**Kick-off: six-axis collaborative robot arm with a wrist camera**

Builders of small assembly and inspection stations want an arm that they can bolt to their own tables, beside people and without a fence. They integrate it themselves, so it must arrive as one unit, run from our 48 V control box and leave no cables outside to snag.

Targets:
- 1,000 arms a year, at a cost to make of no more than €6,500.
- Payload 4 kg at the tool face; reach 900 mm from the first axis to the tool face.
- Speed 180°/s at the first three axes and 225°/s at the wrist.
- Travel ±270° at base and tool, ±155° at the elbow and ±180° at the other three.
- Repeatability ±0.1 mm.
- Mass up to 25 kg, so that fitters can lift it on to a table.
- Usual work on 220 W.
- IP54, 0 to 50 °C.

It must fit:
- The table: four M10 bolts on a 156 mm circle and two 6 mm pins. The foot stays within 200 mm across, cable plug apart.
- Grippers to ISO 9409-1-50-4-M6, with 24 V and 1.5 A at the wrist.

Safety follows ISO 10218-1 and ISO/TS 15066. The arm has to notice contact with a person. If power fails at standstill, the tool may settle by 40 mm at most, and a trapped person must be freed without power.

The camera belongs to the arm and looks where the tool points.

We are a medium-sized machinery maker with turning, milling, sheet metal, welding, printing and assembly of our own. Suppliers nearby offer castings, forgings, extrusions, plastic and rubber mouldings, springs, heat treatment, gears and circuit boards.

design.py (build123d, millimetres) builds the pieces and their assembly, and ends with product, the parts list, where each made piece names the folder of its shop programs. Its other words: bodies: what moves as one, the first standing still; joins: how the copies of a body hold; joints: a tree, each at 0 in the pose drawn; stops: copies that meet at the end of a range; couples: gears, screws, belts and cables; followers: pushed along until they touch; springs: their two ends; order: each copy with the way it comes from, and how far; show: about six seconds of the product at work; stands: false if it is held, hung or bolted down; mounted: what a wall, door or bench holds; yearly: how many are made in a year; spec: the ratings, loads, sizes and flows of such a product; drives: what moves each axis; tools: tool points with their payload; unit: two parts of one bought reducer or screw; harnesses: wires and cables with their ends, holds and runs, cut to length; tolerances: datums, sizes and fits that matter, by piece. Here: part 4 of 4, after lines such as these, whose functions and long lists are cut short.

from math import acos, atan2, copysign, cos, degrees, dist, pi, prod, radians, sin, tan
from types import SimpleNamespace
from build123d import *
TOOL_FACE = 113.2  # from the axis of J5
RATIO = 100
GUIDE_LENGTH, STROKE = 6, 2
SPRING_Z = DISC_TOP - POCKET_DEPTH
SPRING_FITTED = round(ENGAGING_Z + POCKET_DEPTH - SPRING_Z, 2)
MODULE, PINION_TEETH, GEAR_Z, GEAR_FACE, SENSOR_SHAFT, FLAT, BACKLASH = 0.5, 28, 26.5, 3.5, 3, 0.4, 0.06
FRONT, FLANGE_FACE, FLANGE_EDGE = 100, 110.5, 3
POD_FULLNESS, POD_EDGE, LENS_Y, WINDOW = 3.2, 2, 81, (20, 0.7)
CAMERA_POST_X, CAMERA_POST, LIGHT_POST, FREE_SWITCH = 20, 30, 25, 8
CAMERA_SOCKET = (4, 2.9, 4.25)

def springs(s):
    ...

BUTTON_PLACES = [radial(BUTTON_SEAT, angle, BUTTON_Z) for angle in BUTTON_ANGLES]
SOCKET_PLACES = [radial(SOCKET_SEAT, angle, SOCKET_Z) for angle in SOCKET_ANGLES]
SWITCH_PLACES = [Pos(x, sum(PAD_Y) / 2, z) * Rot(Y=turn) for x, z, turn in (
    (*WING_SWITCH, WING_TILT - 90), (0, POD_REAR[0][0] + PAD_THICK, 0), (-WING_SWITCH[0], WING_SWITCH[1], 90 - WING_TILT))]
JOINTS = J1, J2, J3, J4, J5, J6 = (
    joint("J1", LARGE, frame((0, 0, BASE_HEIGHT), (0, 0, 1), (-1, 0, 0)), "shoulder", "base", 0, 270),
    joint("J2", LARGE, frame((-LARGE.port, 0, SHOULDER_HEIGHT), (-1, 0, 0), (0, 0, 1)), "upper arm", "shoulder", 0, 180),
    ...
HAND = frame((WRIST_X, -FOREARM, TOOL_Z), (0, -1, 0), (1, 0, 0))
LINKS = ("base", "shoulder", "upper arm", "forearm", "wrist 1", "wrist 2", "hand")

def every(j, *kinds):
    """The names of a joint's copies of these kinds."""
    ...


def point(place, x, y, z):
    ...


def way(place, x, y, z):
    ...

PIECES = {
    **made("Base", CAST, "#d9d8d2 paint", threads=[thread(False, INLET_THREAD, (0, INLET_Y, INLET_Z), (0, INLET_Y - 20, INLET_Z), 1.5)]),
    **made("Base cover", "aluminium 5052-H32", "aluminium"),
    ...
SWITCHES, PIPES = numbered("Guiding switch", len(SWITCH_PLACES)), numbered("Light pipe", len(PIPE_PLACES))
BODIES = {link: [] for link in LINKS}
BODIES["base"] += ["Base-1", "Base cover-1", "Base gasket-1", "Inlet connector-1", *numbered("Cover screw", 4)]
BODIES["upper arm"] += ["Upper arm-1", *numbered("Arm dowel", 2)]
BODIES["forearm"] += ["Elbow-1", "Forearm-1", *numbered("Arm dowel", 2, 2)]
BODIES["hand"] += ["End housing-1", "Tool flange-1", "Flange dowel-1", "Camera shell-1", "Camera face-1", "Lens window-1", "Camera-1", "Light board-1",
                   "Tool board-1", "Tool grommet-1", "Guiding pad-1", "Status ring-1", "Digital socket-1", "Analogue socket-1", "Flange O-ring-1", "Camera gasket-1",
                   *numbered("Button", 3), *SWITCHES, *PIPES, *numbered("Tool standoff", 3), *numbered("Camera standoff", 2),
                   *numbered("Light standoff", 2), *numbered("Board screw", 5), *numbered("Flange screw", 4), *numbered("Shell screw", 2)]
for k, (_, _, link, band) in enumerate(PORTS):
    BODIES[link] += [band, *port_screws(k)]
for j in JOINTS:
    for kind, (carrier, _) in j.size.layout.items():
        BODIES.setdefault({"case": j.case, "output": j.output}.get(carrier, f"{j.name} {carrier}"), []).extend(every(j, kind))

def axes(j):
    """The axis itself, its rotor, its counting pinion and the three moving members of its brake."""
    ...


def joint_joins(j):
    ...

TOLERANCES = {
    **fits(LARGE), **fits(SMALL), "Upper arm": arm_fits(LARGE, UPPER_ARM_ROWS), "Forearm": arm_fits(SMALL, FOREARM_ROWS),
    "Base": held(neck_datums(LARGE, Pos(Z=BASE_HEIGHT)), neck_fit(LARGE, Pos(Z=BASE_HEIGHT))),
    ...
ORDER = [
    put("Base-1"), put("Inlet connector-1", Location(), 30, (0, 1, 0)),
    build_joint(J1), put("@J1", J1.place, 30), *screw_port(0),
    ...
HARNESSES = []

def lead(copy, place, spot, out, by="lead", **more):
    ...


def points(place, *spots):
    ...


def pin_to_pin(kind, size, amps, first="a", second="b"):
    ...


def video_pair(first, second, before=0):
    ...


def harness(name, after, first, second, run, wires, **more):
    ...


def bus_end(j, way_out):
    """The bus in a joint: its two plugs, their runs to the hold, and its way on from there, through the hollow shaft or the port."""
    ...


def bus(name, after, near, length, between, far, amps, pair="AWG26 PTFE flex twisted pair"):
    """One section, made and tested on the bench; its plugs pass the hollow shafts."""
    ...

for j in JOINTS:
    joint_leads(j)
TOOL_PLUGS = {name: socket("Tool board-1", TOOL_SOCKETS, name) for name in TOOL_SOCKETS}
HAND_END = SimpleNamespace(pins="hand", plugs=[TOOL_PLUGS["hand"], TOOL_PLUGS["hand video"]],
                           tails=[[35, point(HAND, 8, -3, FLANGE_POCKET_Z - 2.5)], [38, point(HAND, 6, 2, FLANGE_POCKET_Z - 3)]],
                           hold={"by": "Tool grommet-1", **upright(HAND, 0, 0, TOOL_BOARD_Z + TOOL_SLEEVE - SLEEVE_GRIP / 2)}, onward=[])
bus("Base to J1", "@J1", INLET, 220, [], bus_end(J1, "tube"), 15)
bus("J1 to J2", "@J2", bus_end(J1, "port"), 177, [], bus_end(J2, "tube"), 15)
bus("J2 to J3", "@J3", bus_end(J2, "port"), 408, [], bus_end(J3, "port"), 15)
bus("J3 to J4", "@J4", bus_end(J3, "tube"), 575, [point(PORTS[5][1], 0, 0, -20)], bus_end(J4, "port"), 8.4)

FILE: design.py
bus("J4 to J5", "@J5", bus_end(J4, "tube"), 151, [], bus_end(J5, "port"), 5.6)
bus("J5 to J6", "@J6", bus_end(J5, "tube"), 151, [], bus_end(J6, "port"), 2.8)
bus("J6 to hand", "Board screw-3", bus_end(J6, "tube"), 141, [], HAND_END, 1, "AWG26 PTFE flex")  # short, and with no motor current beside it, this pair lies untwisted
for k, place in enumerate(BUTTON_PLACES, 1):
    harness(f"Button {k}", "Analogue socket-1", lead(f"Button-{k}", HAND * place, (0, 0, -8), (0, 0, -1)), TOOL_PLUGS[f"button {k}"], [25], pin_to_pin(f"button {k}", "AWG28 PTFE", 0.01))
for name, place in zip(("digital", "analogue"), SOCKET_PLACES):
    harness(f"{name.capitalize()} socket", "Analogue socket-1", lead(f"{name.capitalize()} socket-1", HAND * place, (0, 0, -7), (0, 0, -1), pitch=0),
            {**TOOL_PLUGS[name], "fitted_in_place": True}, [26], pin_to_pin(name, "AWG26 PTFE", 1))


def through_neck(x):
    return points(HAND, (x, 56, 81), (x, 36, 82))


harness("Light", "Board screw-5", {"board": "Light board-1", "ref": "J1"}, TOOL_PLUGS["light"], [132, *points(HAND, (11, 64, 136), (8, 66, 92)), *through_neck(3)],
        pin_to_pin("light", "AWG28 PTFE", 0.2))
harness("Camera", "Board screw-5", lead("Camera-1", HAND, (0, LENS_Y - 8, FRONT + CAMERA_POST - CAMERA_SOCKET[2]), (0, 0, -1), "JST SH 2", row=way(HAND, 1, 0, 0)),
        TOOL_PLUGS["camera video"], [115, point(HAND, 0, 66, 92), *through_neck(7)], video_pair("a", "b"))
HARNESSES += [
    {"name": "Guide", "after": "Guiding pad-1",
     "ends": {"b": TOOL_PLUGS["guide"], **{f"s{k}": lead(SWITCHES[k], HAND * place, (0, 0, 8), (0, 0, 1), "solder", row=way(HAND, 0, 1, 0), pitch=2.5)
                                           for k, place in enumerate(SWITCH_PLACES)}},
     "runs": [["s0", 34, "s1"], ["s1", 34, "s2"], ["s2", 78, *through_neck(-5), "b"]],
     "wires": [wire for ends in (("s0", "s1"), ("s1", "s2"), ("s2", "b")) for wire in pin_to_pin("guide", "AWG28 PTFE", 0.01, *ends)]}]

product = {
    "name": "Six-axis collaborative robot arm with wrist camera",
    "yearly": 1000,
    "pieces": PIECES,
    "bodies": BODIES,
    "joins": [*[join for j in JOINTS for join in joint_joins(j)],
              ["Flange dowel-1", "End housing-1", "press"], *[[copy, "End housing-1", "press"] for copy in PIPES],
              *[[f"Arm dowel-{k}", "Upper arm-1" if k < 3 else "Forearm-1", "press"] for k in range(1, 5)],
              *[[copy, "End housing-1", "glue"] for copy in SWITCHES], ["Guiding pad-1", "End housing-1", "glue"],
              ["Camera face-1", "Camera shell-1", "glue"], ["Lens window-1", "Camera face-1", "glue"]],
    "joints": [axis for j in JOINTS for axis in axes(j)],
    "couples": [couple for j in JOINTS for sense in [1 if LINKS.index(j.output) > LINKS.index(j.case) else -1] for couple in (
        {"follows": f"{j.name} rotor", "drive": j.name, "ratio": sense * (RATIO + 1), "between": every(j, "wave generator", "flexspline" if sense < 0 else "circular spline"),
         "unit": True},
        {"follows": f"{j.name} pinion", "drive": j.name, "ratio": -sense * j.size.teeth / PINION_TEETH, "between": every(j, "Pinion", "tube gear")})],
    "followers": [follower for j in JOINTS for follower in (
        {"joint": f"{j.name} lever", "between": every(j, "brake lever", "push rod"), "toward": 1},
        {"joint": f"{j.name} brake", "between": every(j, "engaging plate", "brake lever"), "toward": 1})],
    "stops": [{"joint": f"{j.name} plunger", "at": end, "between": every(j, "plunger", "solenoid")} for j in JOINTS for end in (0, STROKE)],
    "springs": [{"copy": copy, "from": [j.case, point(j.place, x, y, j.size.ledge + SPRING_Z)], "to": [f"{j.name} brake", point(j.place, x, y, j.size.ledge + SPRING_Z + SPRING_FITTED)]}
                for j in JOINTS for copy, (x, y) in zip(every(j, "brake spring"), springs(j.size))],
    # Stretched out level with the payload, J2 stays within its gear's average torque and its motor's lasting torque; rated is the gear's torque for its full life at speed.
    "drives": [{"joint": j.name, "by": every(j, "stator", "rotor"), "rated": j.size.rated, "peak": j.size.peak, "speed": j.size.speed, "brake": True} for j in JOINTS],
    "tools": [{"on": "Tool flange-1", "at": point(HAND, 0, 0, TOOL_FACE), "payload_kg": 4}],
    "tolerances": TOLERANCES,
    "harnesses": HARNESSES,
    "order": ORDER,
    "show": [{"move": {"J1": -50, "J2": -15, "J3": 0, "J4": 75, "J5": 0, "J6": 0}, "seconds": 1},
             {"move": {"J2": -38, "J3": -8, "J4": 44, "J6": -135}, "seconds": 1.1},
             {"move": {"J1": 20, "J2": 0, "J3": 20, "J4": 60, "J5": 60, "J6": 0}, "seconds": 1.4},
             {"move": {"J1": 90, "J2": -38, "J3": -8, "J4": 44, "J5": 0, "J6": 140}, "seconds": 1.4},
             {"move": {"J1": 0, "J2": 0, "J3": 0, "J4": 0, "J6": 0}, "seconds": 1.4}],
    "stands": False,
    "mounted": ["Base-1"],
    "spec": {"grams": 22600, "volts": 48, "watts": 220, "ip": 54, "celsius": [0, 50], "mates": [["Tool flange-1", "PCD 50"], ["Base-1", "PCD 156"]]}}
